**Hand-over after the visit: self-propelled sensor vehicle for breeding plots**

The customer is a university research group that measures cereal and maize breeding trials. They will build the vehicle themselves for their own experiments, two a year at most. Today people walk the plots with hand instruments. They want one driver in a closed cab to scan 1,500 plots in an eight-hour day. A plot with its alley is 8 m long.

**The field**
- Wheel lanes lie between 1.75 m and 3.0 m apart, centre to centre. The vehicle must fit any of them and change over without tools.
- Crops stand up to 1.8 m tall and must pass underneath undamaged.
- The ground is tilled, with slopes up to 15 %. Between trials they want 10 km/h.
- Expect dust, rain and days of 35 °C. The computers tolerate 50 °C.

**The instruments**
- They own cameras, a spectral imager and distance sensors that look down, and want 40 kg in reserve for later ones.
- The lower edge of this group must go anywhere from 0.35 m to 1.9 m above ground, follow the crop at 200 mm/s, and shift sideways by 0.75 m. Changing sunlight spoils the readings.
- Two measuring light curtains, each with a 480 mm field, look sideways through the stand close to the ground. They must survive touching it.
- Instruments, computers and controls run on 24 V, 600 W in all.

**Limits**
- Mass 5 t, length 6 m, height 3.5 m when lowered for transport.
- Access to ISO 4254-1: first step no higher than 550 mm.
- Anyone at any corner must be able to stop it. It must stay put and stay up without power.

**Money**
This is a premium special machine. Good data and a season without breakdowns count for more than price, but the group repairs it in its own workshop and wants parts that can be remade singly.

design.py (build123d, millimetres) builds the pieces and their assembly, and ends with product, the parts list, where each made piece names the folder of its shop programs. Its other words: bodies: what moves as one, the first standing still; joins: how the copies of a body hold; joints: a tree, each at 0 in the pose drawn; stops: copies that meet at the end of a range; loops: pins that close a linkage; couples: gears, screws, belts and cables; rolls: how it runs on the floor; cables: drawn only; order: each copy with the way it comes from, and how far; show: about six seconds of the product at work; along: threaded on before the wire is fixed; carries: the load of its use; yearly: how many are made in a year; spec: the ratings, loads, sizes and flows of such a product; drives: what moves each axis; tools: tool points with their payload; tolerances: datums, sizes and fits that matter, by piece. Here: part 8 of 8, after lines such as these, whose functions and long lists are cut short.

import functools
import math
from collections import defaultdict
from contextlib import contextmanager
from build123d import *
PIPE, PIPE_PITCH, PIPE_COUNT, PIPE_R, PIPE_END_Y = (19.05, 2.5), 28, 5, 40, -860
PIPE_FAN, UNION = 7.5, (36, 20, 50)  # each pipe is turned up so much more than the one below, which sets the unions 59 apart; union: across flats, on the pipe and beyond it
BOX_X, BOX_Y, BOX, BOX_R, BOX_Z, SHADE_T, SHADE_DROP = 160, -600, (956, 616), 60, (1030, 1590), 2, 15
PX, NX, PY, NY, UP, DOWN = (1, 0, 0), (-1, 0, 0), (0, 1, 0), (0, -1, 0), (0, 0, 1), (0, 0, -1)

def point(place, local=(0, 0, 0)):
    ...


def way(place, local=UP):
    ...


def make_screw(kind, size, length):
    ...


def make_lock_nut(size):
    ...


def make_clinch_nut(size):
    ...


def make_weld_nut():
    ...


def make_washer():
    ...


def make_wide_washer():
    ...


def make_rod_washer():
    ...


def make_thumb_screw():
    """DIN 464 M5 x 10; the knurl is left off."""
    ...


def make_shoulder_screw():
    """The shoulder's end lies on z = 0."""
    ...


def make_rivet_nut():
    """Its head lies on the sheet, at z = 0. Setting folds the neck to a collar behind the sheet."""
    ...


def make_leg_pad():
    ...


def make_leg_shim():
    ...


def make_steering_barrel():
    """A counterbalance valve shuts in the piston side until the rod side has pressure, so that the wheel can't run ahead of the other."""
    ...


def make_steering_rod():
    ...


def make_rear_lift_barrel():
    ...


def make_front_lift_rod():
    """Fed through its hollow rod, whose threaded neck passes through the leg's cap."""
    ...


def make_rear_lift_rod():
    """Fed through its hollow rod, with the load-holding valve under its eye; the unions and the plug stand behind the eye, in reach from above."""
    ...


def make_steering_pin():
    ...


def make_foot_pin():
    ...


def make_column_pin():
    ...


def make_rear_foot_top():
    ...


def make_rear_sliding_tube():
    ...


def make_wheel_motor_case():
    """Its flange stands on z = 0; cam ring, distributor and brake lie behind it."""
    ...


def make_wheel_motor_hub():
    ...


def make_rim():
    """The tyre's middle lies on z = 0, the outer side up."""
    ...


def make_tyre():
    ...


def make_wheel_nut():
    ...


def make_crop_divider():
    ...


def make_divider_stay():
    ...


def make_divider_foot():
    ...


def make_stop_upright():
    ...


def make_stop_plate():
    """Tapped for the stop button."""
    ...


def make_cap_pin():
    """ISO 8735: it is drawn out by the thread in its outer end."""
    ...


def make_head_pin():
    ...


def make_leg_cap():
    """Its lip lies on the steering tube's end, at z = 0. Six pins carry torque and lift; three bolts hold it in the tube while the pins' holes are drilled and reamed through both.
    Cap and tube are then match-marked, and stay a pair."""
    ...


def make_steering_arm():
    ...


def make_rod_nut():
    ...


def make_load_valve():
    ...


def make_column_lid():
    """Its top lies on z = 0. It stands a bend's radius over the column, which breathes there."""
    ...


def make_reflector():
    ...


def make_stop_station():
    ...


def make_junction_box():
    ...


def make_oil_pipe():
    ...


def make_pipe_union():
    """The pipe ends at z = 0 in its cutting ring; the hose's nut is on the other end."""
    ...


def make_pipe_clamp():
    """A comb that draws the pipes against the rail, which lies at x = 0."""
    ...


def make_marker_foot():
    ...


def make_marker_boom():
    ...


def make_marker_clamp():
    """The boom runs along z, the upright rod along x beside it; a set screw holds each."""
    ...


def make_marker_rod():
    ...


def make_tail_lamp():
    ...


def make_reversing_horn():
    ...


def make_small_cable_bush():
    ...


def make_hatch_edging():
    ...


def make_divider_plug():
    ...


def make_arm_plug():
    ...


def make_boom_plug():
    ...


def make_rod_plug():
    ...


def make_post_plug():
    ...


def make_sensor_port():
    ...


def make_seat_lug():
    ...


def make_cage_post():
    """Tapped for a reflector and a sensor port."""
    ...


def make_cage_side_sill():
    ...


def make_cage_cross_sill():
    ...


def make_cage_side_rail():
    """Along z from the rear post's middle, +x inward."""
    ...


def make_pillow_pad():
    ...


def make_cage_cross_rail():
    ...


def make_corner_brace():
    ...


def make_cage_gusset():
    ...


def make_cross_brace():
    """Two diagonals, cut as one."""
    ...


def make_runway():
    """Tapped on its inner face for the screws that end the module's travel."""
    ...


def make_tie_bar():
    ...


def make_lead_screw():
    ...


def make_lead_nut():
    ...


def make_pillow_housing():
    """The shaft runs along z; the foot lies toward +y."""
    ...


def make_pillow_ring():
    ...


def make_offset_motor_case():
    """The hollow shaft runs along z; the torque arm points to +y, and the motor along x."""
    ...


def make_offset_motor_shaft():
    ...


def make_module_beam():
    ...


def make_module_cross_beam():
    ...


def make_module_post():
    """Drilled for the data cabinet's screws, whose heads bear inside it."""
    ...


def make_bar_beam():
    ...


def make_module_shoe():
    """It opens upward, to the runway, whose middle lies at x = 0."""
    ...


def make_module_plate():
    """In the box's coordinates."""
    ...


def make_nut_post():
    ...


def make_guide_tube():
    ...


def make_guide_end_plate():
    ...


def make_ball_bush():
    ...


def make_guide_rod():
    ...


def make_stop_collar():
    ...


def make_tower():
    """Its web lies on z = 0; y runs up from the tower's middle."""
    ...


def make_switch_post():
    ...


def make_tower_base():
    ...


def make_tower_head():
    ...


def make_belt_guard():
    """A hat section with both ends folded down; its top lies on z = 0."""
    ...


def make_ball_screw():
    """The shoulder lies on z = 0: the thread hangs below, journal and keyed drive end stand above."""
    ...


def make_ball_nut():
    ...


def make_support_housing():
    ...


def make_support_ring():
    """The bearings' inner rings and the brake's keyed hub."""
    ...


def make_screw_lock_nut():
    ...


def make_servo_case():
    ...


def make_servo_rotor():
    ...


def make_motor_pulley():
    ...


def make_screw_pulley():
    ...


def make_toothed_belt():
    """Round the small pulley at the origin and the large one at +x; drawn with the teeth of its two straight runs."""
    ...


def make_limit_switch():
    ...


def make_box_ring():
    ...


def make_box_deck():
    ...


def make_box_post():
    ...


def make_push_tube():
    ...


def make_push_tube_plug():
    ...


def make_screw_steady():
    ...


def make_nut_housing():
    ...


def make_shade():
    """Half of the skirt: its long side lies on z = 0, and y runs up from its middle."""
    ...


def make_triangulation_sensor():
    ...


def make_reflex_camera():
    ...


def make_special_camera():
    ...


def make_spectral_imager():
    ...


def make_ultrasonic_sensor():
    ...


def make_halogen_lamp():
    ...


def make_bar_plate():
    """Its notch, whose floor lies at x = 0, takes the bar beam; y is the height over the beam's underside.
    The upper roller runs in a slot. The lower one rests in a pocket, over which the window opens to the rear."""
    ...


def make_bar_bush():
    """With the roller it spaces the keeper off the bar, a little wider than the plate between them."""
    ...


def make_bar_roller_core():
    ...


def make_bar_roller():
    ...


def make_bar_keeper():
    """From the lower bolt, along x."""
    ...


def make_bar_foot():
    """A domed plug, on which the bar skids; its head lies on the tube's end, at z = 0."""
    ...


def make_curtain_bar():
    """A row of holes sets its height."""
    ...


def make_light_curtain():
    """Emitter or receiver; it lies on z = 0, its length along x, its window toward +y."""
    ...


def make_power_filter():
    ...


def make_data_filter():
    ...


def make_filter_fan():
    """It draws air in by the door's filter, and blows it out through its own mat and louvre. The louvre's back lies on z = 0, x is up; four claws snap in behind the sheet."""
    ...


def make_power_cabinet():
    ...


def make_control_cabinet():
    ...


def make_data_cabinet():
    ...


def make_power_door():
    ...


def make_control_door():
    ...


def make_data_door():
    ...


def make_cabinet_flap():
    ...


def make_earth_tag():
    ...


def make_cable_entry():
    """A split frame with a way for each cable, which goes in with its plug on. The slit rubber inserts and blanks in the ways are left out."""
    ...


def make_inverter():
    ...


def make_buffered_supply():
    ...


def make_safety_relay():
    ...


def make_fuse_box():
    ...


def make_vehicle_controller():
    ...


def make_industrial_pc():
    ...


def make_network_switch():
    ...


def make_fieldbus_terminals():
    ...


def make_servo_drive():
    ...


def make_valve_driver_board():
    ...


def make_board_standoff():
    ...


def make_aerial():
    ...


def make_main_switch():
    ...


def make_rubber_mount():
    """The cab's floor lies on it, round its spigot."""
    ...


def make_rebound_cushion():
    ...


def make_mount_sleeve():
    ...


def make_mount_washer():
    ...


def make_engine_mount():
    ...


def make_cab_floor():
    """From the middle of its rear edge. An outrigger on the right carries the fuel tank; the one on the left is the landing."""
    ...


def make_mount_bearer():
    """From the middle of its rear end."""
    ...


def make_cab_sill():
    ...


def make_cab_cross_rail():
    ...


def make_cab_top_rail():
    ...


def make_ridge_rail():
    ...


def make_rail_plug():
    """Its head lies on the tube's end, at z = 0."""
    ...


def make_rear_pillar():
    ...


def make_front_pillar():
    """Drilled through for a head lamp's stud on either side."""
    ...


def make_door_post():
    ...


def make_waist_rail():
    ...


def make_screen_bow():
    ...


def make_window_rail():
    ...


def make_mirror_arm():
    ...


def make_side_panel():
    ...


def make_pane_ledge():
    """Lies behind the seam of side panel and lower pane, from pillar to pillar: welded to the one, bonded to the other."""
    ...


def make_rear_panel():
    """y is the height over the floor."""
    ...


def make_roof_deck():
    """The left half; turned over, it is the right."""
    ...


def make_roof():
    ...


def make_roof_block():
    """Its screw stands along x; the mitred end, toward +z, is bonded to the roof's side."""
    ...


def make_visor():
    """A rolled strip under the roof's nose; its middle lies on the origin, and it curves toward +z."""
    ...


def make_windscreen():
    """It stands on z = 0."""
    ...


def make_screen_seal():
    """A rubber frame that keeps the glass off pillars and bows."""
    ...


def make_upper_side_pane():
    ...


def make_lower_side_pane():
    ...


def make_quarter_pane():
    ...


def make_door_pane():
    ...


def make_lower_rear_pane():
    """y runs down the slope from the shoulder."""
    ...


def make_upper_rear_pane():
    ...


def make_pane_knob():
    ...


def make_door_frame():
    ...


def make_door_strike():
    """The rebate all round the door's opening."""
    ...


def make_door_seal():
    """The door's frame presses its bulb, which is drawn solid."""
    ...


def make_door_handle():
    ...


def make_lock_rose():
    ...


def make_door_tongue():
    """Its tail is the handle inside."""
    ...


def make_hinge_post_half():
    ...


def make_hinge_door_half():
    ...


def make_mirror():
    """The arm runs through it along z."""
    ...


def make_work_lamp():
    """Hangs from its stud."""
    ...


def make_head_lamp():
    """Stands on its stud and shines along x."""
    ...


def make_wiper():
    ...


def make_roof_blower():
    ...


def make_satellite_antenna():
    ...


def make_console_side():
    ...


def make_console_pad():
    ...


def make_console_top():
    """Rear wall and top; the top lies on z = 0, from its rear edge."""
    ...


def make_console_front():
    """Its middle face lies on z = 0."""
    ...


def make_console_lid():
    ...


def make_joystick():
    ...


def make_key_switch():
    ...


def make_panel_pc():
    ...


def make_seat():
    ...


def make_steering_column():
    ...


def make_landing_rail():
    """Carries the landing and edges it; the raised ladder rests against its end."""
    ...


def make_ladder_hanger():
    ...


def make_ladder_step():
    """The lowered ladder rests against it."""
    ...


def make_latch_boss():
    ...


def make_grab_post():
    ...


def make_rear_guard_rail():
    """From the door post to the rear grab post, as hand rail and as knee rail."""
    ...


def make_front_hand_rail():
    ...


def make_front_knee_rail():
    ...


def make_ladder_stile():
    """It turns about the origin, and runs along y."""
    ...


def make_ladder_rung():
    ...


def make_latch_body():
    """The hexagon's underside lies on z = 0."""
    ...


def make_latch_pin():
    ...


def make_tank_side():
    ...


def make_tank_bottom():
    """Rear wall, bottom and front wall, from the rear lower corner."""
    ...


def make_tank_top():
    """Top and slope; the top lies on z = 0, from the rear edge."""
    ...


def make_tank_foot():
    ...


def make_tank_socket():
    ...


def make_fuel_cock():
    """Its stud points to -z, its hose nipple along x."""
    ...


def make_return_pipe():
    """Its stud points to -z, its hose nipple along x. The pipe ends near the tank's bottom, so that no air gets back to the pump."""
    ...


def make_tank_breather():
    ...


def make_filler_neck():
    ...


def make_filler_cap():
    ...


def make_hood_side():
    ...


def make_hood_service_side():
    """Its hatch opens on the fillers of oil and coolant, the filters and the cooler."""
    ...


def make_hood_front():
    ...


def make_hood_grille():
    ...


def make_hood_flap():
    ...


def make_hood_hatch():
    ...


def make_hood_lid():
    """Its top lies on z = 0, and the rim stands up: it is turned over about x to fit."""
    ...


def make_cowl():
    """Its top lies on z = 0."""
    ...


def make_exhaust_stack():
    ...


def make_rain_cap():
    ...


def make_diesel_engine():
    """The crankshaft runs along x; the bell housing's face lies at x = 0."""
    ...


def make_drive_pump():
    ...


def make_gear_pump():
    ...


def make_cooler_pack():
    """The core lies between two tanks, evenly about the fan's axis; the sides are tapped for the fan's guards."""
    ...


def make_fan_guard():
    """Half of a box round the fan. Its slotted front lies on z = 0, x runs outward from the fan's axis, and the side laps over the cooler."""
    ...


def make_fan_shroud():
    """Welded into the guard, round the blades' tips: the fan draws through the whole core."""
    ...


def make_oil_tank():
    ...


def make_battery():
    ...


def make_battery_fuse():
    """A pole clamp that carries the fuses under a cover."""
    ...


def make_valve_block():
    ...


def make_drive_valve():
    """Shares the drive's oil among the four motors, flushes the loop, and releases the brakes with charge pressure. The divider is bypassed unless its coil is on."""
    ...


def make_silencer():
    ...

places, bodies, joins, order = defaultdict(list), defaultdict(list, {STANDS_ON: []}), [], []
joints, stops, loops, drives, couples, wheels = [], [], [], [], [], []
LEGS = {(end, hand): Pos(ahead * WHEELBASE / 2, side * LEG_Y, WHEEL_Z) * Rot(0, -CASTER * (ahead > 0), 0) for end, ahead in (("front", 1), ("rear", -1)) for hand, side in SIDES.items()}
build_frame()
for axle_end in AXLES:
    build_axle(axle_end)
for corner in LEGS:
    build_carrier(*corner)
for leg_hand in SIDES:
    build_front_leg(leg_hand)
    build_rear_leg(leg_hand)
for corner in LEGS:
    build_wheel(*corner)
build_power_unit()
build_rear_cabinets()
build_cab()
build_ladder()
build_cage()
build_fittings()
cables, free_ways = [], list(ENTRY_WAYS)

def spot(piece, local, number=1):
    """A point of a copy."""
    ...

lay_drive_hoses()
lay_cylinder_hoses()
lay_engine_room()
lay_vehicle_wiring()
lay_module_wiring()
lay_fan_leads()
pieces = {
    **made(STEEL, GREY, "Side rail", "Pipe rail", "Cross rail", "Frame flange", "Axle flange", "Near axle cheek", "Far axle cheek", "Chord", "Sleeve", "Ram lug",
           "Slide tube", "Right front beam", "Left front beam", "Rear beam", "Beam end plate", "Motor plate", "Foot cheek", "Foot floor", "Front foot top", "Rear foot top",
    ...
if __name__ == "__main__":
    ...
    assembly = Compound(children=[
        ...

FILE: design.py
        *[place * piece for piece in [make_front_lift_rod()] for place in places["Front lift rod"]],  # Front lift rod
        *[place * piece for piece in [make_foot_pin()] for place in places["Foot pin"]],  # Foot pin
        *[place * piece for piece in [make_screw("Socket screw", 6, 16)] for place in places["Socket screw M6x16"]],  # Socket screw M6x16
        *[place * piece for piece in [make_leg_cap()] for place in places["Leg cap"]],  # Leg cap
        *[place * piece for piece in [make_steering_arm()] for place in places["Steering arm"]],  # Steering arm
        *[place * piece for piece in [make_screw("Hexagon bolt", 12, 30)] for place in places["Hexagon bolt M12x30"]],  # Hexagon bolt M12x30
        *[place * piece for piece in [make_cap_pin()] for place in places["Cap pin"]],  # Cap pin
        *[place * piece for piece in [make_rod_nut()] for place in places["Rod nut"]],  # Rod nut
        *[place * piece for piece in [make_load_valve()] for place in places["Load valve"]],  # Load valve
        *[place * piece for piece in [make_steering_barrel()] for place in places["Steering barrel"]],  # Steering barrel
        *[place * piece for piece in [make_steering_rod()] for place in places["Steering rod"]],  # Steering rod
        *[place * piece for piece in [make_steering_pin()] for place in places["Steering pin"]],  # Steering pin
        *[place * piece for piece in [make_screw("Hexagon bolt", 16, 45)] for place in places["Hexagon bolt M16x45"]],  # Hexagon bolt M16x45
        *[place * piece for piece in [make_head_pin()] for place in places["Head pin"]],  # Head pin
        *[place * piece for piece in [make_stop_station()] for place in places["Stop station"]],  # Stop station
        *[place * piece for piece in [make_screw("Socket screw", 5, 12)] for place in places["Socket screw M5x12"]],  # Socket screw M5x12
        *[place * piece for piece in [make_junction_box()] for place in places["Junction box"]],  # Junction box
        *[place * piece for piece in [make_reflector()] for place in places["Reflector"]],  # Reflector
        *[place * piece for piece in [make_rear_sliding_tube()] for place in places["Rear sliding tube"]],  # Rear sliding tube
        *[place * piece for piece in [make_rear_foot_top()] for place in places["Rear foot top"]],  # Rear foot top
        *[place * piece for piece in [make_leg_shim()] for place in places["Leg shim"]],  # Leg shim
        *[place * piece for piece in [make_leg_pad()] for place in places["Leg pad"]],  # Leg pad
        *[place * piece for piece in [make_rear_lift_barrel()] for place in places["Rear lift barrel"]],  # Rear lift barrel
        *[place * piece for piece in [make_rear_lift_rod()] for place in places["Rear lift rod"]],  # Rear lift rod
        *[place * piece for piece in [make_column_pin()] for place in places["Column pin"]],  # Column pin
        *[place * piece for piece in [make_column_lid()] for place in places["Column lid"]],  # Column lid
        *[place * piece for piece in [make_screw("Button screw", 5, 10)] for place in places["Button screw M5x10"]],  # Button screw M5x10
        *[place * piece for piece in [make_wheel_motor_case()] for place in places["Wheel motor case"]],  # Wheel motor case
        *[place * piece for piece in [make_wheel_motor_hub()] for place in places["Wheel motor hub"]],  # Wheel motor hub
        *[place * piece for piece in [make_screw("Socket screw", 12, 40)] for place in places["Socket screw M12x40"]],  # Socket screw M12x40
        *[place * piece for piece in [make_tyre()] for place in places["Tyre"]],  # Tyre
        *[place * piece for piece in [make_rim()] for place in places["Rim"]],  # Rim
        *[place * piece for piece in [make_wheel_nut()] for place in places["Wheel nut"]],  # Wheel nut
        *[place * piece for piece in [make_divider_foot()] for place in places["Divider foot"]],  # Divider foot
        *[place * piece for piece in [make_crop_divider()] for place in places["Crop divider"]],  # Crop divider
        *[place * piece for piece in [make_divider_stay()] for place in places["Divider stay"]],  # Divider stay
        *[place * piece for piece in [make_stop_upright()] for place in places["Stop upright"]],  # Stop upright
        *[place * piece for piece in [make_stop_plate()] for place in places["Stop plate"]],  # Stop plate
        *[place * piece for piece in [make_divider_plug()] for place in places["Divider plug"]],  # Divider plug
        *[place * piece for piece in [make_screw("Socket screw", 10, 20)] for place in places["Socket screw M10x20"]],  # Socket screw M10x20
        places["Hatch edging"][0] * make_hatch_edging(),  # Hatch edging-1
        *[place * piece for piece in [make_earth_tag()] for place in places["Earth tag"]],  # Earth tag
        *[place * piece for piece in [make_lock_nut(6)] for place in places["Nut M6"]],  # Nut M6
        places["Drive valve"][0] * make_drive_valve(),  # Drive valve-1
        *[place * piece for piece in [make_screw("Hexagon bolt", 8, 20)] for place in places["Hexagon bolt M8x20"]],  # Hexagon bolt M8x20
        places["Cooler pack"][0] * make_cooler_pack(),  # Cooler pack-1
        *[place * piece for piece in [make_engine_mount()] for place in places["Engine mount"]],  # Engine mount
        places["Diesel engine"][0] * make_diesel_engine(),  # Diesel engine-1
        places["Drive pump"][0] * make_drive_pump(),  # Drive pump-1
        *[place * piece for piece in [make_screw("Socket screw", 12, 35)] for place in places["Socket screw M12x35"]],  # Socket screw M12x35
        places["Gear pump"][0] * make_gear_pump(),  # Gear pump-1
        *[place * piece for piece in [make_screw("Socket screw", 10, 30)] for place in places["Socket screw M10x30"]],  # Socket screw M10x30
        *[place * piece for piece in [make_screw("Hexagon bolt", 12, 25)] for place in places["Hexagon bolt M12x25"]],  # Hexagon bolt M12x25
        *[place * piece for piece in [make_fan_guard()] for place in places["Fan guard"]],  # Fan guard
        *[place * piece for piece in [make_fan_shroud()] for place in places["Fan shroud"]],  # Fan shroud
        *[place * piece for piece in [make_screw("Button screw", 6, 10)] for place in places["Button screw M6x10"]],  # Button screw M6x10
        places["Oil tank"][0] * make_oil_tank(),  # Oil tank-1
        places["Battery"][0] * make_battery(),  # Battery-1
        places["Valve block"][0] * make_valve_block(),  # Valve block-1
        places["Silencer"][0] * make_silencer(),  # Silencer-1
        places["Battery fuse"][0] * make_battery_fuse(),  # Battery fuse-1
        places["Exhaust stack"][0] * make_exhaust_stack(),  # Exhaust stack-1
        places["Hood side"][0] * make_hood_side(),  # Hood side-1
        *[place * piece for piece in [make_clinch_nut(5)] for place in places["Clinch nut M5"]],  # Clinch nut M5
        places["Hood flap"][0] * make_hood_flap(),  # Hood flap-1
        *[place * piece for piece in [make_thumb_screw()] for place in places["Thumb screw"]],  # Thumb screw
        places["Hood service side"][0] * make_hood_service_side(),  # Hood service side-1
        places["Hood hatch"][0] * make_hood_hatch(),  # Hood hatch-1
        places["Hood front"][0] * make_hood_front(),  # Hood front-1
        places["Hood grille"][0] * make_hood_grille(),  # Hood grille-1
        places["Hood lid"][0] * make_hood_lid(),  # Hood lid-1
        places["Cowl"][0] * make_cowl(),  # Cowl-1
        places["Rain cap"][0] * make_rain_cap(),  # Rain cap-1
        places["Power cabinet"][0] * make_power_cabinet(),  # Power cabinet-1
        *[place * piece for piece in [make_clinch_nut(6)] for place in places["Clinch nut M6"]],  # Clinch nut M6
        *[place * piece for piece in [make_rivet_nut()] for place in places["Rivet nut"]],  # Rivet nut
        *[place * piece for piece in [make_filter_fan()] for place in places["Filter fan"]],  # Filter fan
        places["Inverter"][0] * make_inverter(),  # Inverter-1
        places["Buffered supply"][0] * make_buffered_supply(),  # Buffered supply-1
        places["Aerial"][0] * make_aerial(),  # Aerial-1
        places["Main switch"][0] * make_main_switch(),  # Main switch-1
        *[place * piece for piece in [make_screw("Socket screw", 6, 25)] for place in places["Socket screw M6x25"]],  # Socket screw M6x25
        places["Power door"][0] * make_power_door(),  # Power door-1
        places["Cabinet flap"][0] * make_cabinet_flap(),  # Cabinet flap-1
        places["Power filter"][0] * make_power_filter(),  # Power filter-1
        *[place * piece for piece in [make_screw("Button screw", 5, 12)] for place in places["Button screw M5x12"]],  # Button screw M5x12
        places["Control cabinet"][0] * make_control_cabinet(),  # Control cabinet-1
        places["Safety relay"][0] * make_safety_relay(),  # Safety relay-1
        places["Fuse box"][0] * make_fuse_box(),  # Fuse box-1
        places["Vehicle controller"][0] * make_vehicle_controller(),  # Vehicle controller-1
        *[place * piece for piece in [make_board_standoff()] for place in places["Board standoff"]],  # Board standoff
        *[place * piece for piece in [make_screw("Button screw", 3, 6)] for place in places["Button screw M3x6"]],  # Button screw M3x6
        places["Valve driver board"][0] * make_valve_driver_board(),  # Valve driver board-1
        places["Cable entry"][0] * make_cable_entry(),  # Cable entry-1
        *[place * piece for piece in [make_screw("Socket screw", 5, 20)] for place in places["Socket screw M5x20"]],  # Socket screw M5x20
        *[place * piece for piece in [make_screw("Socket screw", 6, 12)] for place in places["Socket screw M6x12"]],  # Socket screw M6x12
        places["Control door"][0] * make_control_door(),  # Control door-1
        *[place * piece for piece in [make_rubber_mount()] for place in places["Rubber mount"]],  # Rubber mount
        places["Cab floor"][0] * make_cab_floor(),  # Cab floor-1
        *[place * piece for piece in [make_cab_sill()] for place in places["Cab sill"]],  # Cab sill
        *[place * piece for piece in [make_rear_pillar()] for place in places["Rear pillar"]],  # Rear pillar
        *[place * piece for piece in [make_front_pillar()] for place in places["Front pillar"]],  # Front pillar
        *[place * piece for piece in [make_cab_top_rail()] for place in places["Cab top rail"]],  # Cab top rail
        *[place * piece for piece in [make_mirror_arm()] for place in places["Mirror arm"]],  # Mirror arm
        *[place * piece for piece in [make_weld_nut()] for place in places["Weld nut"]],  # Weld nut
        *[place * piece for piece in [make_cab_cross_rail()] for place in places["Cab cross rail"]],  # Cab cross rail
        *[place * piece for piece in [make_mount_bearer()] for place in places["Mount bearer"]],  # Mount bearer
        places["Ridge rail"][0] * make_ridge_rail(),  # Ridge rail-1
        *[place * piece for piece in [make_screen_bow()] for place in places["Screen bow"]],  # Screen bow
        places["Door post"][0] * make_door_post(),  # Door post-1
        places["Waist rail"][0] * make_waist_rail(),  # Waist rail-1
        places["Window rail"][0] * make_window_rail(),  # Window rail-1
        *[place * piece for piece in [make_roof_deck()] for place in places["Roof deck"]],  # Roof deck
        *[place * piece for piece in [make_rail_plug()] for place in places["Rail plug"]],  # Rail plug
        places["Visor"][0] * make_visor(),  # Visor-1
        places["Pane ledge"][0] * make_pane_ledge(),  # Pane ledge-1
        places["Side panel"][0] * make_side_panel(),  # Side panel-1
        places["Rear panel"][0] * make_rear_panel(),  # Rear panel-1
        *[place * piece for piece in [make_console_side()] for place in places["Console side"]],  # Console side
        places["Console top"][0] * make_console_top(),  # Console top-1
        places["Console front"][0] * make_console_front(),  # Console front-1
        places["Console pad"][0] * make_console_pad(),  # Console pad-1
        *[place * piece for piece in [make_console_lid()] for place in places["Console lid"]],  # Console lid
        places["Door strike"][0] * make_door_strike(),  # Door strike-1
        places["Door seal"][0] * make_door_seal(),  # Door seal-1
        places["Door frame"][0] * make_door_frame(),  # Door frame-1
        *[place * piece for piece in [make_hinge_post_half()] for place in places["Hinge post half"]],  # Hinge post half
        *[place * piece for piece in [make_hinge_door_half()] for place in places["Hinge door half"]],  # Hinge door half
        *[place * piece for piece in [make_landing_rail()] for place in places["Landing rail"]],  # Landing rail
        *[place * piece for piece in [make_ladder_hanger()] for place in places["Ladder hanger"]],  # Ladder hanger
        *[place * piece for piece in [make_grab_post()] for place in places["Grab post"]],  # Grab post
        *[place * piece for piece in [make_post_plug()] for place in places["Post plug"]],  # Post plug
        *[place * piece for piece in [make_rear_guard_rail()] for place in places["Rear guard rail"]],  # Rear guard rail
        places["Front knee rail"][0] * make_front_knee_rail(),  # Front knee rail-1
        places["Front hand rail"][0] * make_front_hand_rail(),  # Front hand rail-1
        places["Ladder step"][0] * make_ladder_step(),  # Ladder step-1
        places["Latch boss"][0] * make_latch_boss(),  # Latch boss-1
        *[place * piece for piece in [make_small_cable_bush()] for place in places["Small cable bush"]],  # Small cable bush
        *[place * piece for piece in [make_screw("Socket screw", 5, 16)] for place in places["Socket screw M5x16"]],  # Socket screw M5x16
        places["Panel PC"][0] * make_panel_pc(),  # Panel PC-1
        places["Key switch"][0] * make_key_switch(),  # Key switch-1
        places["Joystick"][0] * make_joystick(),  # Joystick-1
        places["Seat"][0] * make_seat(),  # Seat-1
        places["Steering column"][0] * make_steering_column(),  # Steering column-1
        places["Lower rear pane"][0] * make_lower_rear_pane(),  # Lower rear pane-1
        places["Upper rear pane"][0] * make_upper_rear_pane(),  # Upper rear pane-1
        places["Roof blower"][0] * make_roof_blower(),  # Roof blower-1
        places["Satellite antenna"][0] * make_satellite_antenna(),  # Satellite antenna-1
        *[place * piece for piece in [make_tank_side()] for place in places["Tank side"]],  # Tank side
        places["Tank bottom"][0] * make_tank_bottom(),  # Tank bottom-1
        places["Tank top"][0] * make_tank_top(),  # Tank top-1
        *[place * piece for piece in [make_tank_foot()] for place in places["Tank foot"]],  # Tank foot
        *[place * piece for piece in [make_tank_socket()] for place in places["Tank socket"]],  # Tank socket
        places["Return pipe"][0] * make_return_pipe(),  # Return pipe-1
        places["Tank breather"][0] * make_tank_breather(),  # Tank breather-1
        places["Filler neck"][0] * make_filler_neck(),  # Filler neck-1
        places["Filler cap"][0] * make_filler_cap(),  # Filler cap-1
        places["Fuel cock"][0] * make_fuel_cock(),  # Fuel cock-1
        *[place * piece for piece in [make_mount_sleeve()] for place in places["Mount sleeve"]],  # Mount sleeve
        *[place * piece for piece in [make_rebound_cushion()] for place in places["Rebound cushion"]],  # Rebound cushion
        *[place * piece for piece in [make_mount_washer()] for place in places["Mount washer"]],  # Mount washer
        *[place * piece for piece in [make_screw("Hexagon bolt", 16, 100)] for place in places["Hexagon bolt M16x100"]],  # Hexagon bolt M16x100
        places["Door pane"][0] * make_door_pane(),  # Door pane-1
        places["Lock rose"][0] * make_lock_rose(),  # Lock rose-1
        places["Door handle"][0] * make_door_handle(),  # Door handle-1
        places["Door tongue"][0] * make_door_tongue(),  # Door tongue-1
        *[place * piece for piece in [make_washer()] for place in places["Washer"]],  # Washer
        places["Screen seal"][0] * make_screen_seal(),  # Screen seal-1
        places["Windscreen"][0] * make_windscreen(),  # Windscreen-1
        places["Upper side pane"][0] * make_upper_side_pane(),  # Upper side pane-1
        *[place * piece for piece in [make_pane_knob()] for place in places["Pane knob"]],  # Pane knob
        places["Lower side pane"][0] * make_lower_side_pane(),  # Lower side pane-1
        places["Quarter pane"][0] * make_quarter_pane(),  # Quarter pane-1
        *[place * piece for piece in [make_mirror()] for place in places["Mirror"]],  # Mirror
        *[place * piece for piece in [make_arm_plug()] for place in places["Arm plug"]],  # Arm plug
        *[place * piece for piece in [make_head_lamp()] for place in places["Head lamp"]],  # Head lamp
        *[place * piece for piece in [make_work_lamp()] for place in places["Work lamp"]],  # Work lamp
        *[place * piece for piece in [make_lock_nut(8)] for place in places["Nut M8"]],  # Nut M8
        places["Wiper"][0] * make_wiper(),  # Wiper-1
        places["Roof"][0] * make_roof(),  # Roof-1
        *[place * piece for piece in [make_roof_block()] for place in places["Roof block"]],  # Roof block
        *[place * piece for piece in [make_screw("Button screw", 6, 16)] for place in places["Button screw M6x16"]],  # Button screw M6x16
        *[place * piece for piece in [make_ladder_stile()] for place in places["Ladder stile"]],  # Ladder stile
        *[place * piece for piece in [make_ladder_rung()] for place in places["Ladder rung"]],  # Ladder rung
        *[place * piece for piece in [make_shoulder_screw()] for place in places["Shoulder screw"]],  # Shoulder screw
        places["Latch body"][0] * make_latch_body(),  # Latch body-1
        places["Latch pin"][0] * make_latch_pin(),  # Latch pin-1
        *[place * piece for piece in [make_cage_post()] for place in places["Cage post"]],  # Cage post
        *[place * piece for piece in [make_cage_side_sill()] for place in places["Cage side sill"]],  # Cage side sill
        *[place * piece for piece in [make_cage_gusset()] for place in places["Cage gusset"]],  # Cage gusset
        *[place * piece for piece in [make_seat_lug()] for place in places["Seat lug"]],  # Seat lug
        *[place * piece for piece in [make_cage_side_rail()] for place in places["Cage side rail"]],  # Cage side rail
        *[place * piece for piece in [make_pillow_pad()] for place in places["Pillow pad"]],  # Pillow pad

        *[place * piece for piece in [make_cage_cross_sill()] for place in places["Cage cross sill"]],  # Cage cross sill
        *[place * piece for piece in [make_cage_cross_rail()] for place in places["Cage cross rail"]],  # Cage cross rail
        *[place * piece for piece in [make_corner_brace()] for place in places["Corner brace"]],  # Corner brace
        *[place * piece for piece in [make_runway()] for place in places["Runway"]],  # Runway
        places["Cross brace"][0] * make_cross_brace(),  # Cross brace-1
        *[place * piece for piece in [make_module_beam()] for place in places["Module beam"]],  # Module beam
        *[place * piece for piece in [make_module_cross_beam()] for place in places["Module cross beam"]],  # Module cross beam
        *[place * piece for piece in [make_module_post()] for place in places["Module post"]],  # Module post
        places["Bar beam"][0] * make_bar_beam(),  # Bar beam-1
        *[place * piece for piece in [make_bar_plate()] for place in places["Bar plate"]],  # Bar plate
        places["Module plate"][0] * make_module_plate(),  # Module plate-1
        places["Nut post"][0] * make_nut_post(),  # Nut post-1
        places["Switch post"][0] * make_switch_post(),  # Switch post-1
        *[place * piece for piece in [make_guide_tube()] for place in places["Guide tube"]],  # Guide tube
        *[place * piece for piece in [make_guide_end_plate()] for place in places["Guide end plate"]],  # Guide end plate
        *[place * piece for piece in [make_ball_bush()] for place in places["Ball bush"]],  # Ball bush
        *[place * piece for piece in [make_screw("Socket screw", 6, 20)] for place in places["Socket screw M6x20"]],  # Socket screw M6x20
        places["Data cabinet"][0] * make_data_cabinet(),  # Data cabinet-1
        *[place * piece for piece in [make_industrial_pc()] for place in places["Industrial PC"]],  # Industrial PC
        places["Network switch"][0] * make_network_switch(),  # Network switch-1
        *[place * piece for piece in [make_fieldbus_terminals()] for place in places["Fieldbus terminals"]],  # Fieldbus terminals
        places["Servo drive"][0] * make_servo_drive(),  # Servo drive-1
        places["Data door"][0] * make_data_door(),  # Data door-1
        places["Data filter"][0] * make_data_filter(),  # Data filter-1
        places["Box ring"][0] * make_box_ring(),  # Box ring-1
        *[place * piece for piece in [make_box_post()] for place in places["Box post"]],  # Box post
        places["Box deck"][0] * make_box_deck(),  # Box deck-1
        places["Push tube"][0] * make_push_tube(),  # Push tube-1
        places["Nut housing"][0] * make_nut_housing(),  # Nut housing-1
        places["Push tube plug"][0] * make_push_tube_plug(),  # Push tube plug-1
        *[place * piece for piece in [make_triangulation_sensor()] for place in places["Triangulation sensor"]],  # Triangulation sensor
        *[place * piece for piece in [make_screw("Button screw", 5, 16)] for place in places["Button screw M5x16"]],  # Button screw M5x16
        places["Reflex camera"][0] * make_reflex_camera(),  # Reflex camera-1
        *[place * piece for piece in [make_special_camera()] for place in places["Special camera"]],  # Special camera
        places["Spectral imager"][0] * make_spectral_imager(),  # Spectral imager-1
        *[place * piece for piece in [make_ultrasonic_sensor()] for place in places["Ultrasonic sensor"]],  # Ultrasonic sensor
        *[place * piece for piece in [make_sensor_port()] for place in places["Sensor port"]],  # Sensor port
        *[place * piece for piece in [make_halogen_lamp()] for place in places["Halogen lamp"]],  # Halogen lamp
        *[place * piece for piece in [make_guide_rod()] for place in places["Guide rod"]],  # Guide rod
        *[place * piece for piece in [make_stop_collar()] for place in places["Stop collar"]],  # Stop collar
        *[place * piece for piece in [make_screw("Set screw", 8, 8)] for place in places["Set screw M8x8"]],  # Set screw M8x8
        *[place * piece for piece in [make_screw("Socket screw", 12, 30)] for place in places["Socket screw M12x30"]],  # Socket screw M12x30
        *[place * piece for piece in [make_shade()] for place in places["Shade"]],  # Shade
        *[place * piece for piece in [make_screw("Button screw", 4, 8)] for place in places["Button screw M4x8"]],  # Button screw M4x8
        *[place * piece for piece in [make_rod_washer()] for place in places["Rod washer"]],  # Rod washer
        places["Ball nut"][0] * make_ball_nut(),  # Ball nut-1
        places["Ball screw"][0] * make_ball_screw(),  # Ball screw-1
        places["Screw steady"][0] * make_screw_steady(),  # Screw steady-1
        places["Wide washer"][0] * make_wide_washer(),  # Wide washer-1
        *[place * piece for piece in [make_screw("Socket screw", 8, 30)] for place in places["Socket screw M8x30"]],  # Socket screw M8x30
        places["Support housing"][0] * make_support_housing(),  # Support housing-1
        places["Support ring"][0] * make_support_ring(),  # Support ring-1
        places["Screw lock nut"][0] * make_screw_lock_nut(),  # Screw lock nut-1
        places["Tower base"][0] * make_tower_base(),  # Tower base-1
        places["Tower"][0] * make_tower(),  # Tower-1
        places["Tower head"][0] * make_tower_head(),  # Tower head-1
        *[place * piece for piece in [make_screw("Socket screw", 8, 20)] for place in places["Socket screw M8x20"]],  # Socket screw M8x20
        *[place * piece for piece in [make_screw("Button screw", 6, 20)] for place in places["Button screw M6x20"]],  # Button screw M6x20
        *[place * piece for piece in [make_limit_switch()] for place in places["Limit switch"]],  # Limit switch
        places["Servo case"][0] * make_servo_case(),  # Servo case-1
        places["Servo rotor"][0] * make_servo_rotor(),  # Servo rotor-1
        places["Motor pulley"][0] * make_motor_pulley(),  # Motor pulley-1
        *[place * piece for piece in [make_screw("Set screw", 5, 6)] for place in places["Set screw M5x6"]],  # Set screw M5x6
        places["Screw pulley"][0] * make_screw_pulley(),  # Screw pulley-1
        places["Toothed belt"][0] * make_toothed_belt(),  # Toothed belt-1
        places["Belt guard"][0] * make_belt_guard(),  # Belt guard-1
        *[place * piece for piece in [make_curtain_bar()] for place in places["Curtain bar"]],  # Curtain bar
        *[place * piece for piece in [make_bar_foot()] for place in places["Bar foot"]],  # Bar foot
        *[place * piece for piece in [make_light_curtain()] for place in places["Light curtain"]],  # Light curtain
        *[place * piece for piece in [make_screw("Button screw", 4, 10)] for place in places["Button screw M4x10"]],  # Button screw M4x10
        *[place * piece for piece in [make_screw("Socket screw", 10, 45)] for place in places["Socket screw M10x45"]],  # Socket screw M10x45
        *[place * piece for piece in [make_bar_bush()] for place in places["Bar bush"]],  # Bar bush
        *[place * piece for piece in [make_bar_roller_core()] for place in places["Bar roller core"]],  # Bar roller core
        *[place * piece for piece in [make_bar_roller()] for place in places["Bar roller"]],  # Bar roller
        *[place * piece for piece in [make_bar_keeper()] for place in places["Bar keeper"]],  # Bar keeper
        *[place * piece for piece in [make_lock_nut(10)] for place in places["Nut M10"]],  # Nut M10
        *[place * piece for piece in [make_module_shoe()] for place in places["Module shoe"]],  # Module shoe
        places["Lead nut"][0] * make_lead_nut(),  # Lead nut-1
        places["Lead screw"][0] * make_lead_screw(),  # Lead screw-1
        *[place * piece for piece in [make_screw("Socket screw", 6, 30)] for place in places["Socket screw M6x30"]],  # Socket screw M6x30
        *[place * piece for piece in [make_pillow_housing()] for place in places["Pillow housing"]],  # Pillow housing
        *[place * piece for piece in [make_pillow_ring()] for place in places["Pillow ring"]],  # Pillow ring
        *[place * piece for piece in [make_screw("Hexagon bolt", 10, 25)] for place in places["Hexagon bolt M10x25"]],  # Hexagon bolt M10x25
        *[place * piece for piece in [make_screw("Set screw", 6, 6)] for place in places["Set screw M6x6"]],  # Set screw M6x6
        places["Offset motor case"][0] * make_offset_motor_case(),  # Offset motor case-1
        places["Offset motor shaft"][0] * make_offset_motor_shaft(),  # Offset motor shaft-1
        places["Set screw M6x8"][0] * make_screw("Set screw", 6, 8),  # Set screw M6x8-1
        *[place * piece for piece in [make_tie_bar()] for place in places["Tie bar"]],  # Tie bar
        *[place * piece for piece in [make_screw("Hexagon bolt", 16, 30)] for place in places["Hexagon bolt M16x30"]],  # Hexagon bolt M16x30
        *[place * piece for piece in [make_oil_pipe()] for place in places["Oil pipe"]],  # Oil pipe
        *[place * piece for piece in [make_pipe_union()] for place in places["Pipe union"]],  # Pipe union
        *[place * piece for piece in [make_pipe_clamp()] for place in places["Pipe clamp"]],  # Pipe clamp
        *[place * piece for piece in [make_screw("Socket screw", 6, 40)] for place in places["Socket screw M6x40"]],  # Socket screw M6x40
        places["Marker foot"][0] * make_marker_foot(),  # Marker foot-1
        places["Marker boom"][0] * make_marker_boom(),  # Marker boom-1
        *[place * piece for piece in [make_screw("Hexagon bolt", 10, 20)] for place in places["Hexagon bolt M10x20"]],  # Hexagon bolt M10x20
        places["Marker clamp"][0] * make_marker_clamp(),  # Marker clamp-1
        places["Marker rod"][0] * make_marker_rod(),  # Marker rod-1
        places["Boom plug"][0] * make_boom_plug(),  # Boom plug-1
        *[place * piece for piece in [make_rod_plug()] for place in places["Rod plug"]],  # Rod plug
        *[place * piece for piece in [make_screw("Set screw", 8, 16)] for place in places["Set screw M8x16"]],  # Set screw M8x16
        *[place * piece for piece in [make_reversing_horn()] for place in places["Reversing horn"]],  # Reversing horn
        *[place * piece for piece in [make_tail_lamp()] for place in places["Tail lamp"]],  # Tail lamp
    ])


def every(axis, value):
    return {f"{end} {hand} {axis}": value for end, hand in LEGS}


TURN = {"left steer": 30, "right steer": 24, "front left lift": -5, "front right lift": 2.6}  # the controller trims the front lifts to even out the caster

product = {
    "name": "Field phenotyping sensor vehicle",
    "yearly": 2,
    "pieces": pieces,
    "bodies": dict(bodies),
    "joins": joins,
    "tolerances": {"together": [["Steering tube", "Leg cap"]]},  # the cap pins' holes, H7, are reamed through both with the cap bolted in
    "joints": joints,
    "stops": stops,
    "loops": loops,
    "couples": couples,
    "drives": drives,
    "tools": [{"on": "Box deck-1", "at": [BOX_X, BOX_Y, BOX_Z[1]], "payload_kg": 40}],
    "rolls": {"along": [1, 0, 0], "wheels": wheels},
    "carries": [{"on": ["Seat-1"], "newtons": 1000}],
    # Oil, 300 bar:  drive pump -> drive valve (flow divider) -> rear bundles, and through four pipes the front bundles -> wheel motors. Each bundle holds two drive hoses, drain, brake line and the leads of speed sensor and stop button;
    #                the divider is bypassed, unless the controller locks it (0.85 A, its own output) for a slipping wheel with the steering within 5 degrees of straight;
    #                the front bundles get drain and brake line by the trunk. Charge pressure releases the brakes through the drive valve; drains -> tank; pump case -> cooler.
    # Oil, 180 bar:  gear pump, 16 cm3 -> valve block, a section for each of eight cylinders -> cooler -> tank.
    #                gear pump, 6 cm3 -> middle pipe -> steering valve -> the two steering cylinders in series, rod side to rod side through the link valve (320 bar, over the 295 that 180 can become) -> tank.
    #                A counterbalance valve on each piston side opens at 54 bar in the link, which so never has to pull; at full lock the pistons' bypasses bring both wheels into phase.
    # Fuel:          tank -> cock -> engine; the pump's overflow and the injectors' leak-off -> stand pipe in the tank.
    # Cooling air:   rear grille -> cooler -> fan in its shroud -> engine room -> cowl and front slots.
    #                Power and data cabinet: door slots and filter -> units -> filter fan, high in an end wall.
    # 12 V, 250 A:   alternator 200 A and battery 95 Ah -> fuses on the plus pole -> starter; main switch -> inverter (80 A, 190 A peak), buffered supply (55 A) and fuse box (70 A).
    #                A minus cable returns from all three to the battery; straps bond battery, engine and deck.
    #                Fuse box, a fuse and a relay each -> key switch, starter and fuel solenoid 5 A; offset motor 13 A; roof loom: work lamps 18 A, blower 17 A, wiper 3 A; head lamps 9 A; tail lamps and horns 4 A; the column's switches.
    # 230 V, 8.7 A:  inverter with residual-current breaker -> module cable with earth core -> servo drive (3.3 A, 10 A peak) -> servo cable: windings, earth, brake and encoder. Both cabinets have an earth stud.
    #                The drive's brake output also lifts the ball screw's own brake; it drops both at rest, at a stop, and when the box's weight leaves the motor (a broken belt).
    # 24 V, 30 A:    buffered supply -> safety relay -> vehicle controller 0.4 A, pump control 1 A and valve driver board 6 A -> drive valve: brake release; valve loom: lift and track valves, 0.85 A a coil; panel PC 1.3 A.
    #                Hybrid cable with 24 V, Ethernet and the safe-torque-off pair -> two PCs 5 A, switch and terminals 1 A -> ten sensor ports -> curtains, cameras, imager, distance sensors 3.5 A, halogen lamps 4.2 A.
    #                Two filter fans, 0.63 A each on a twin lead with a 2 A fuse, run whenever the supply is on: one from its terminals, one from the fieldbus terminals' feed.
    # Inputs:        wheel speed sensors, ten stroke sensors, the offset's encoder, engine governor, drive lever and seat switch -> vehicle controller, which narrows the track only with the module centred,
    #                shifts the module out only at full track, and drives back only with all four legs 150 out; limit switches and analogue sensors -> fieldbus terminals; satellite antenna -> panel PC.
    # Stop loop:     five two-channel buttons in series -> safety relay, which centres the pump, cuts the valve driver board (brakes on, lifts locked), the servo's torque,
    #                and the fuse box's relays for the offset motor and the engine's fuel. Logging goes on.
    "cables": cables,
    "order": order,
    "spec": {"grams": 4500000,
             "volts": 24, "watts": 600,
             "flows": [{"of": "hydraulic oil", "bar": 300, "bore": 12, **{mouth: spot("Pipe union", (0, 0, UNION[2] - 5), 2 * k + end) for mouth, end in (("in", 1), ("out", 2))}} for k in range(PIPE_COUNT)],
             "loads": [{"on": "Strut plate-1", "newtons": 22600, "way": way(places["Steering barrel"][0], DOWN), "at": point(places["Steering barrel"][0])}]},  # the steering cylinder at 180 bar, with its wheel held
    "show": [
        {"move": {"roll": 1000, "box": -380}, "seconds": 1.2, "steady": True},
        {"move": {"roll": 2200, "box": 400, **every("lift", 500)}, "seconds": 1.5, "steady": True},
        {"move": {"roll": 3000, "box": 0, "offset": 600}, "seconds": 1, "steady": True},
        {"move": {"roll": 4100, **every("lift", 0), **every("track", -600)}, "seconds": 1.4, "steady": True},
        {"move": {"roll": 4400, **TURN}, "seconds": 0.9},
    ],
}
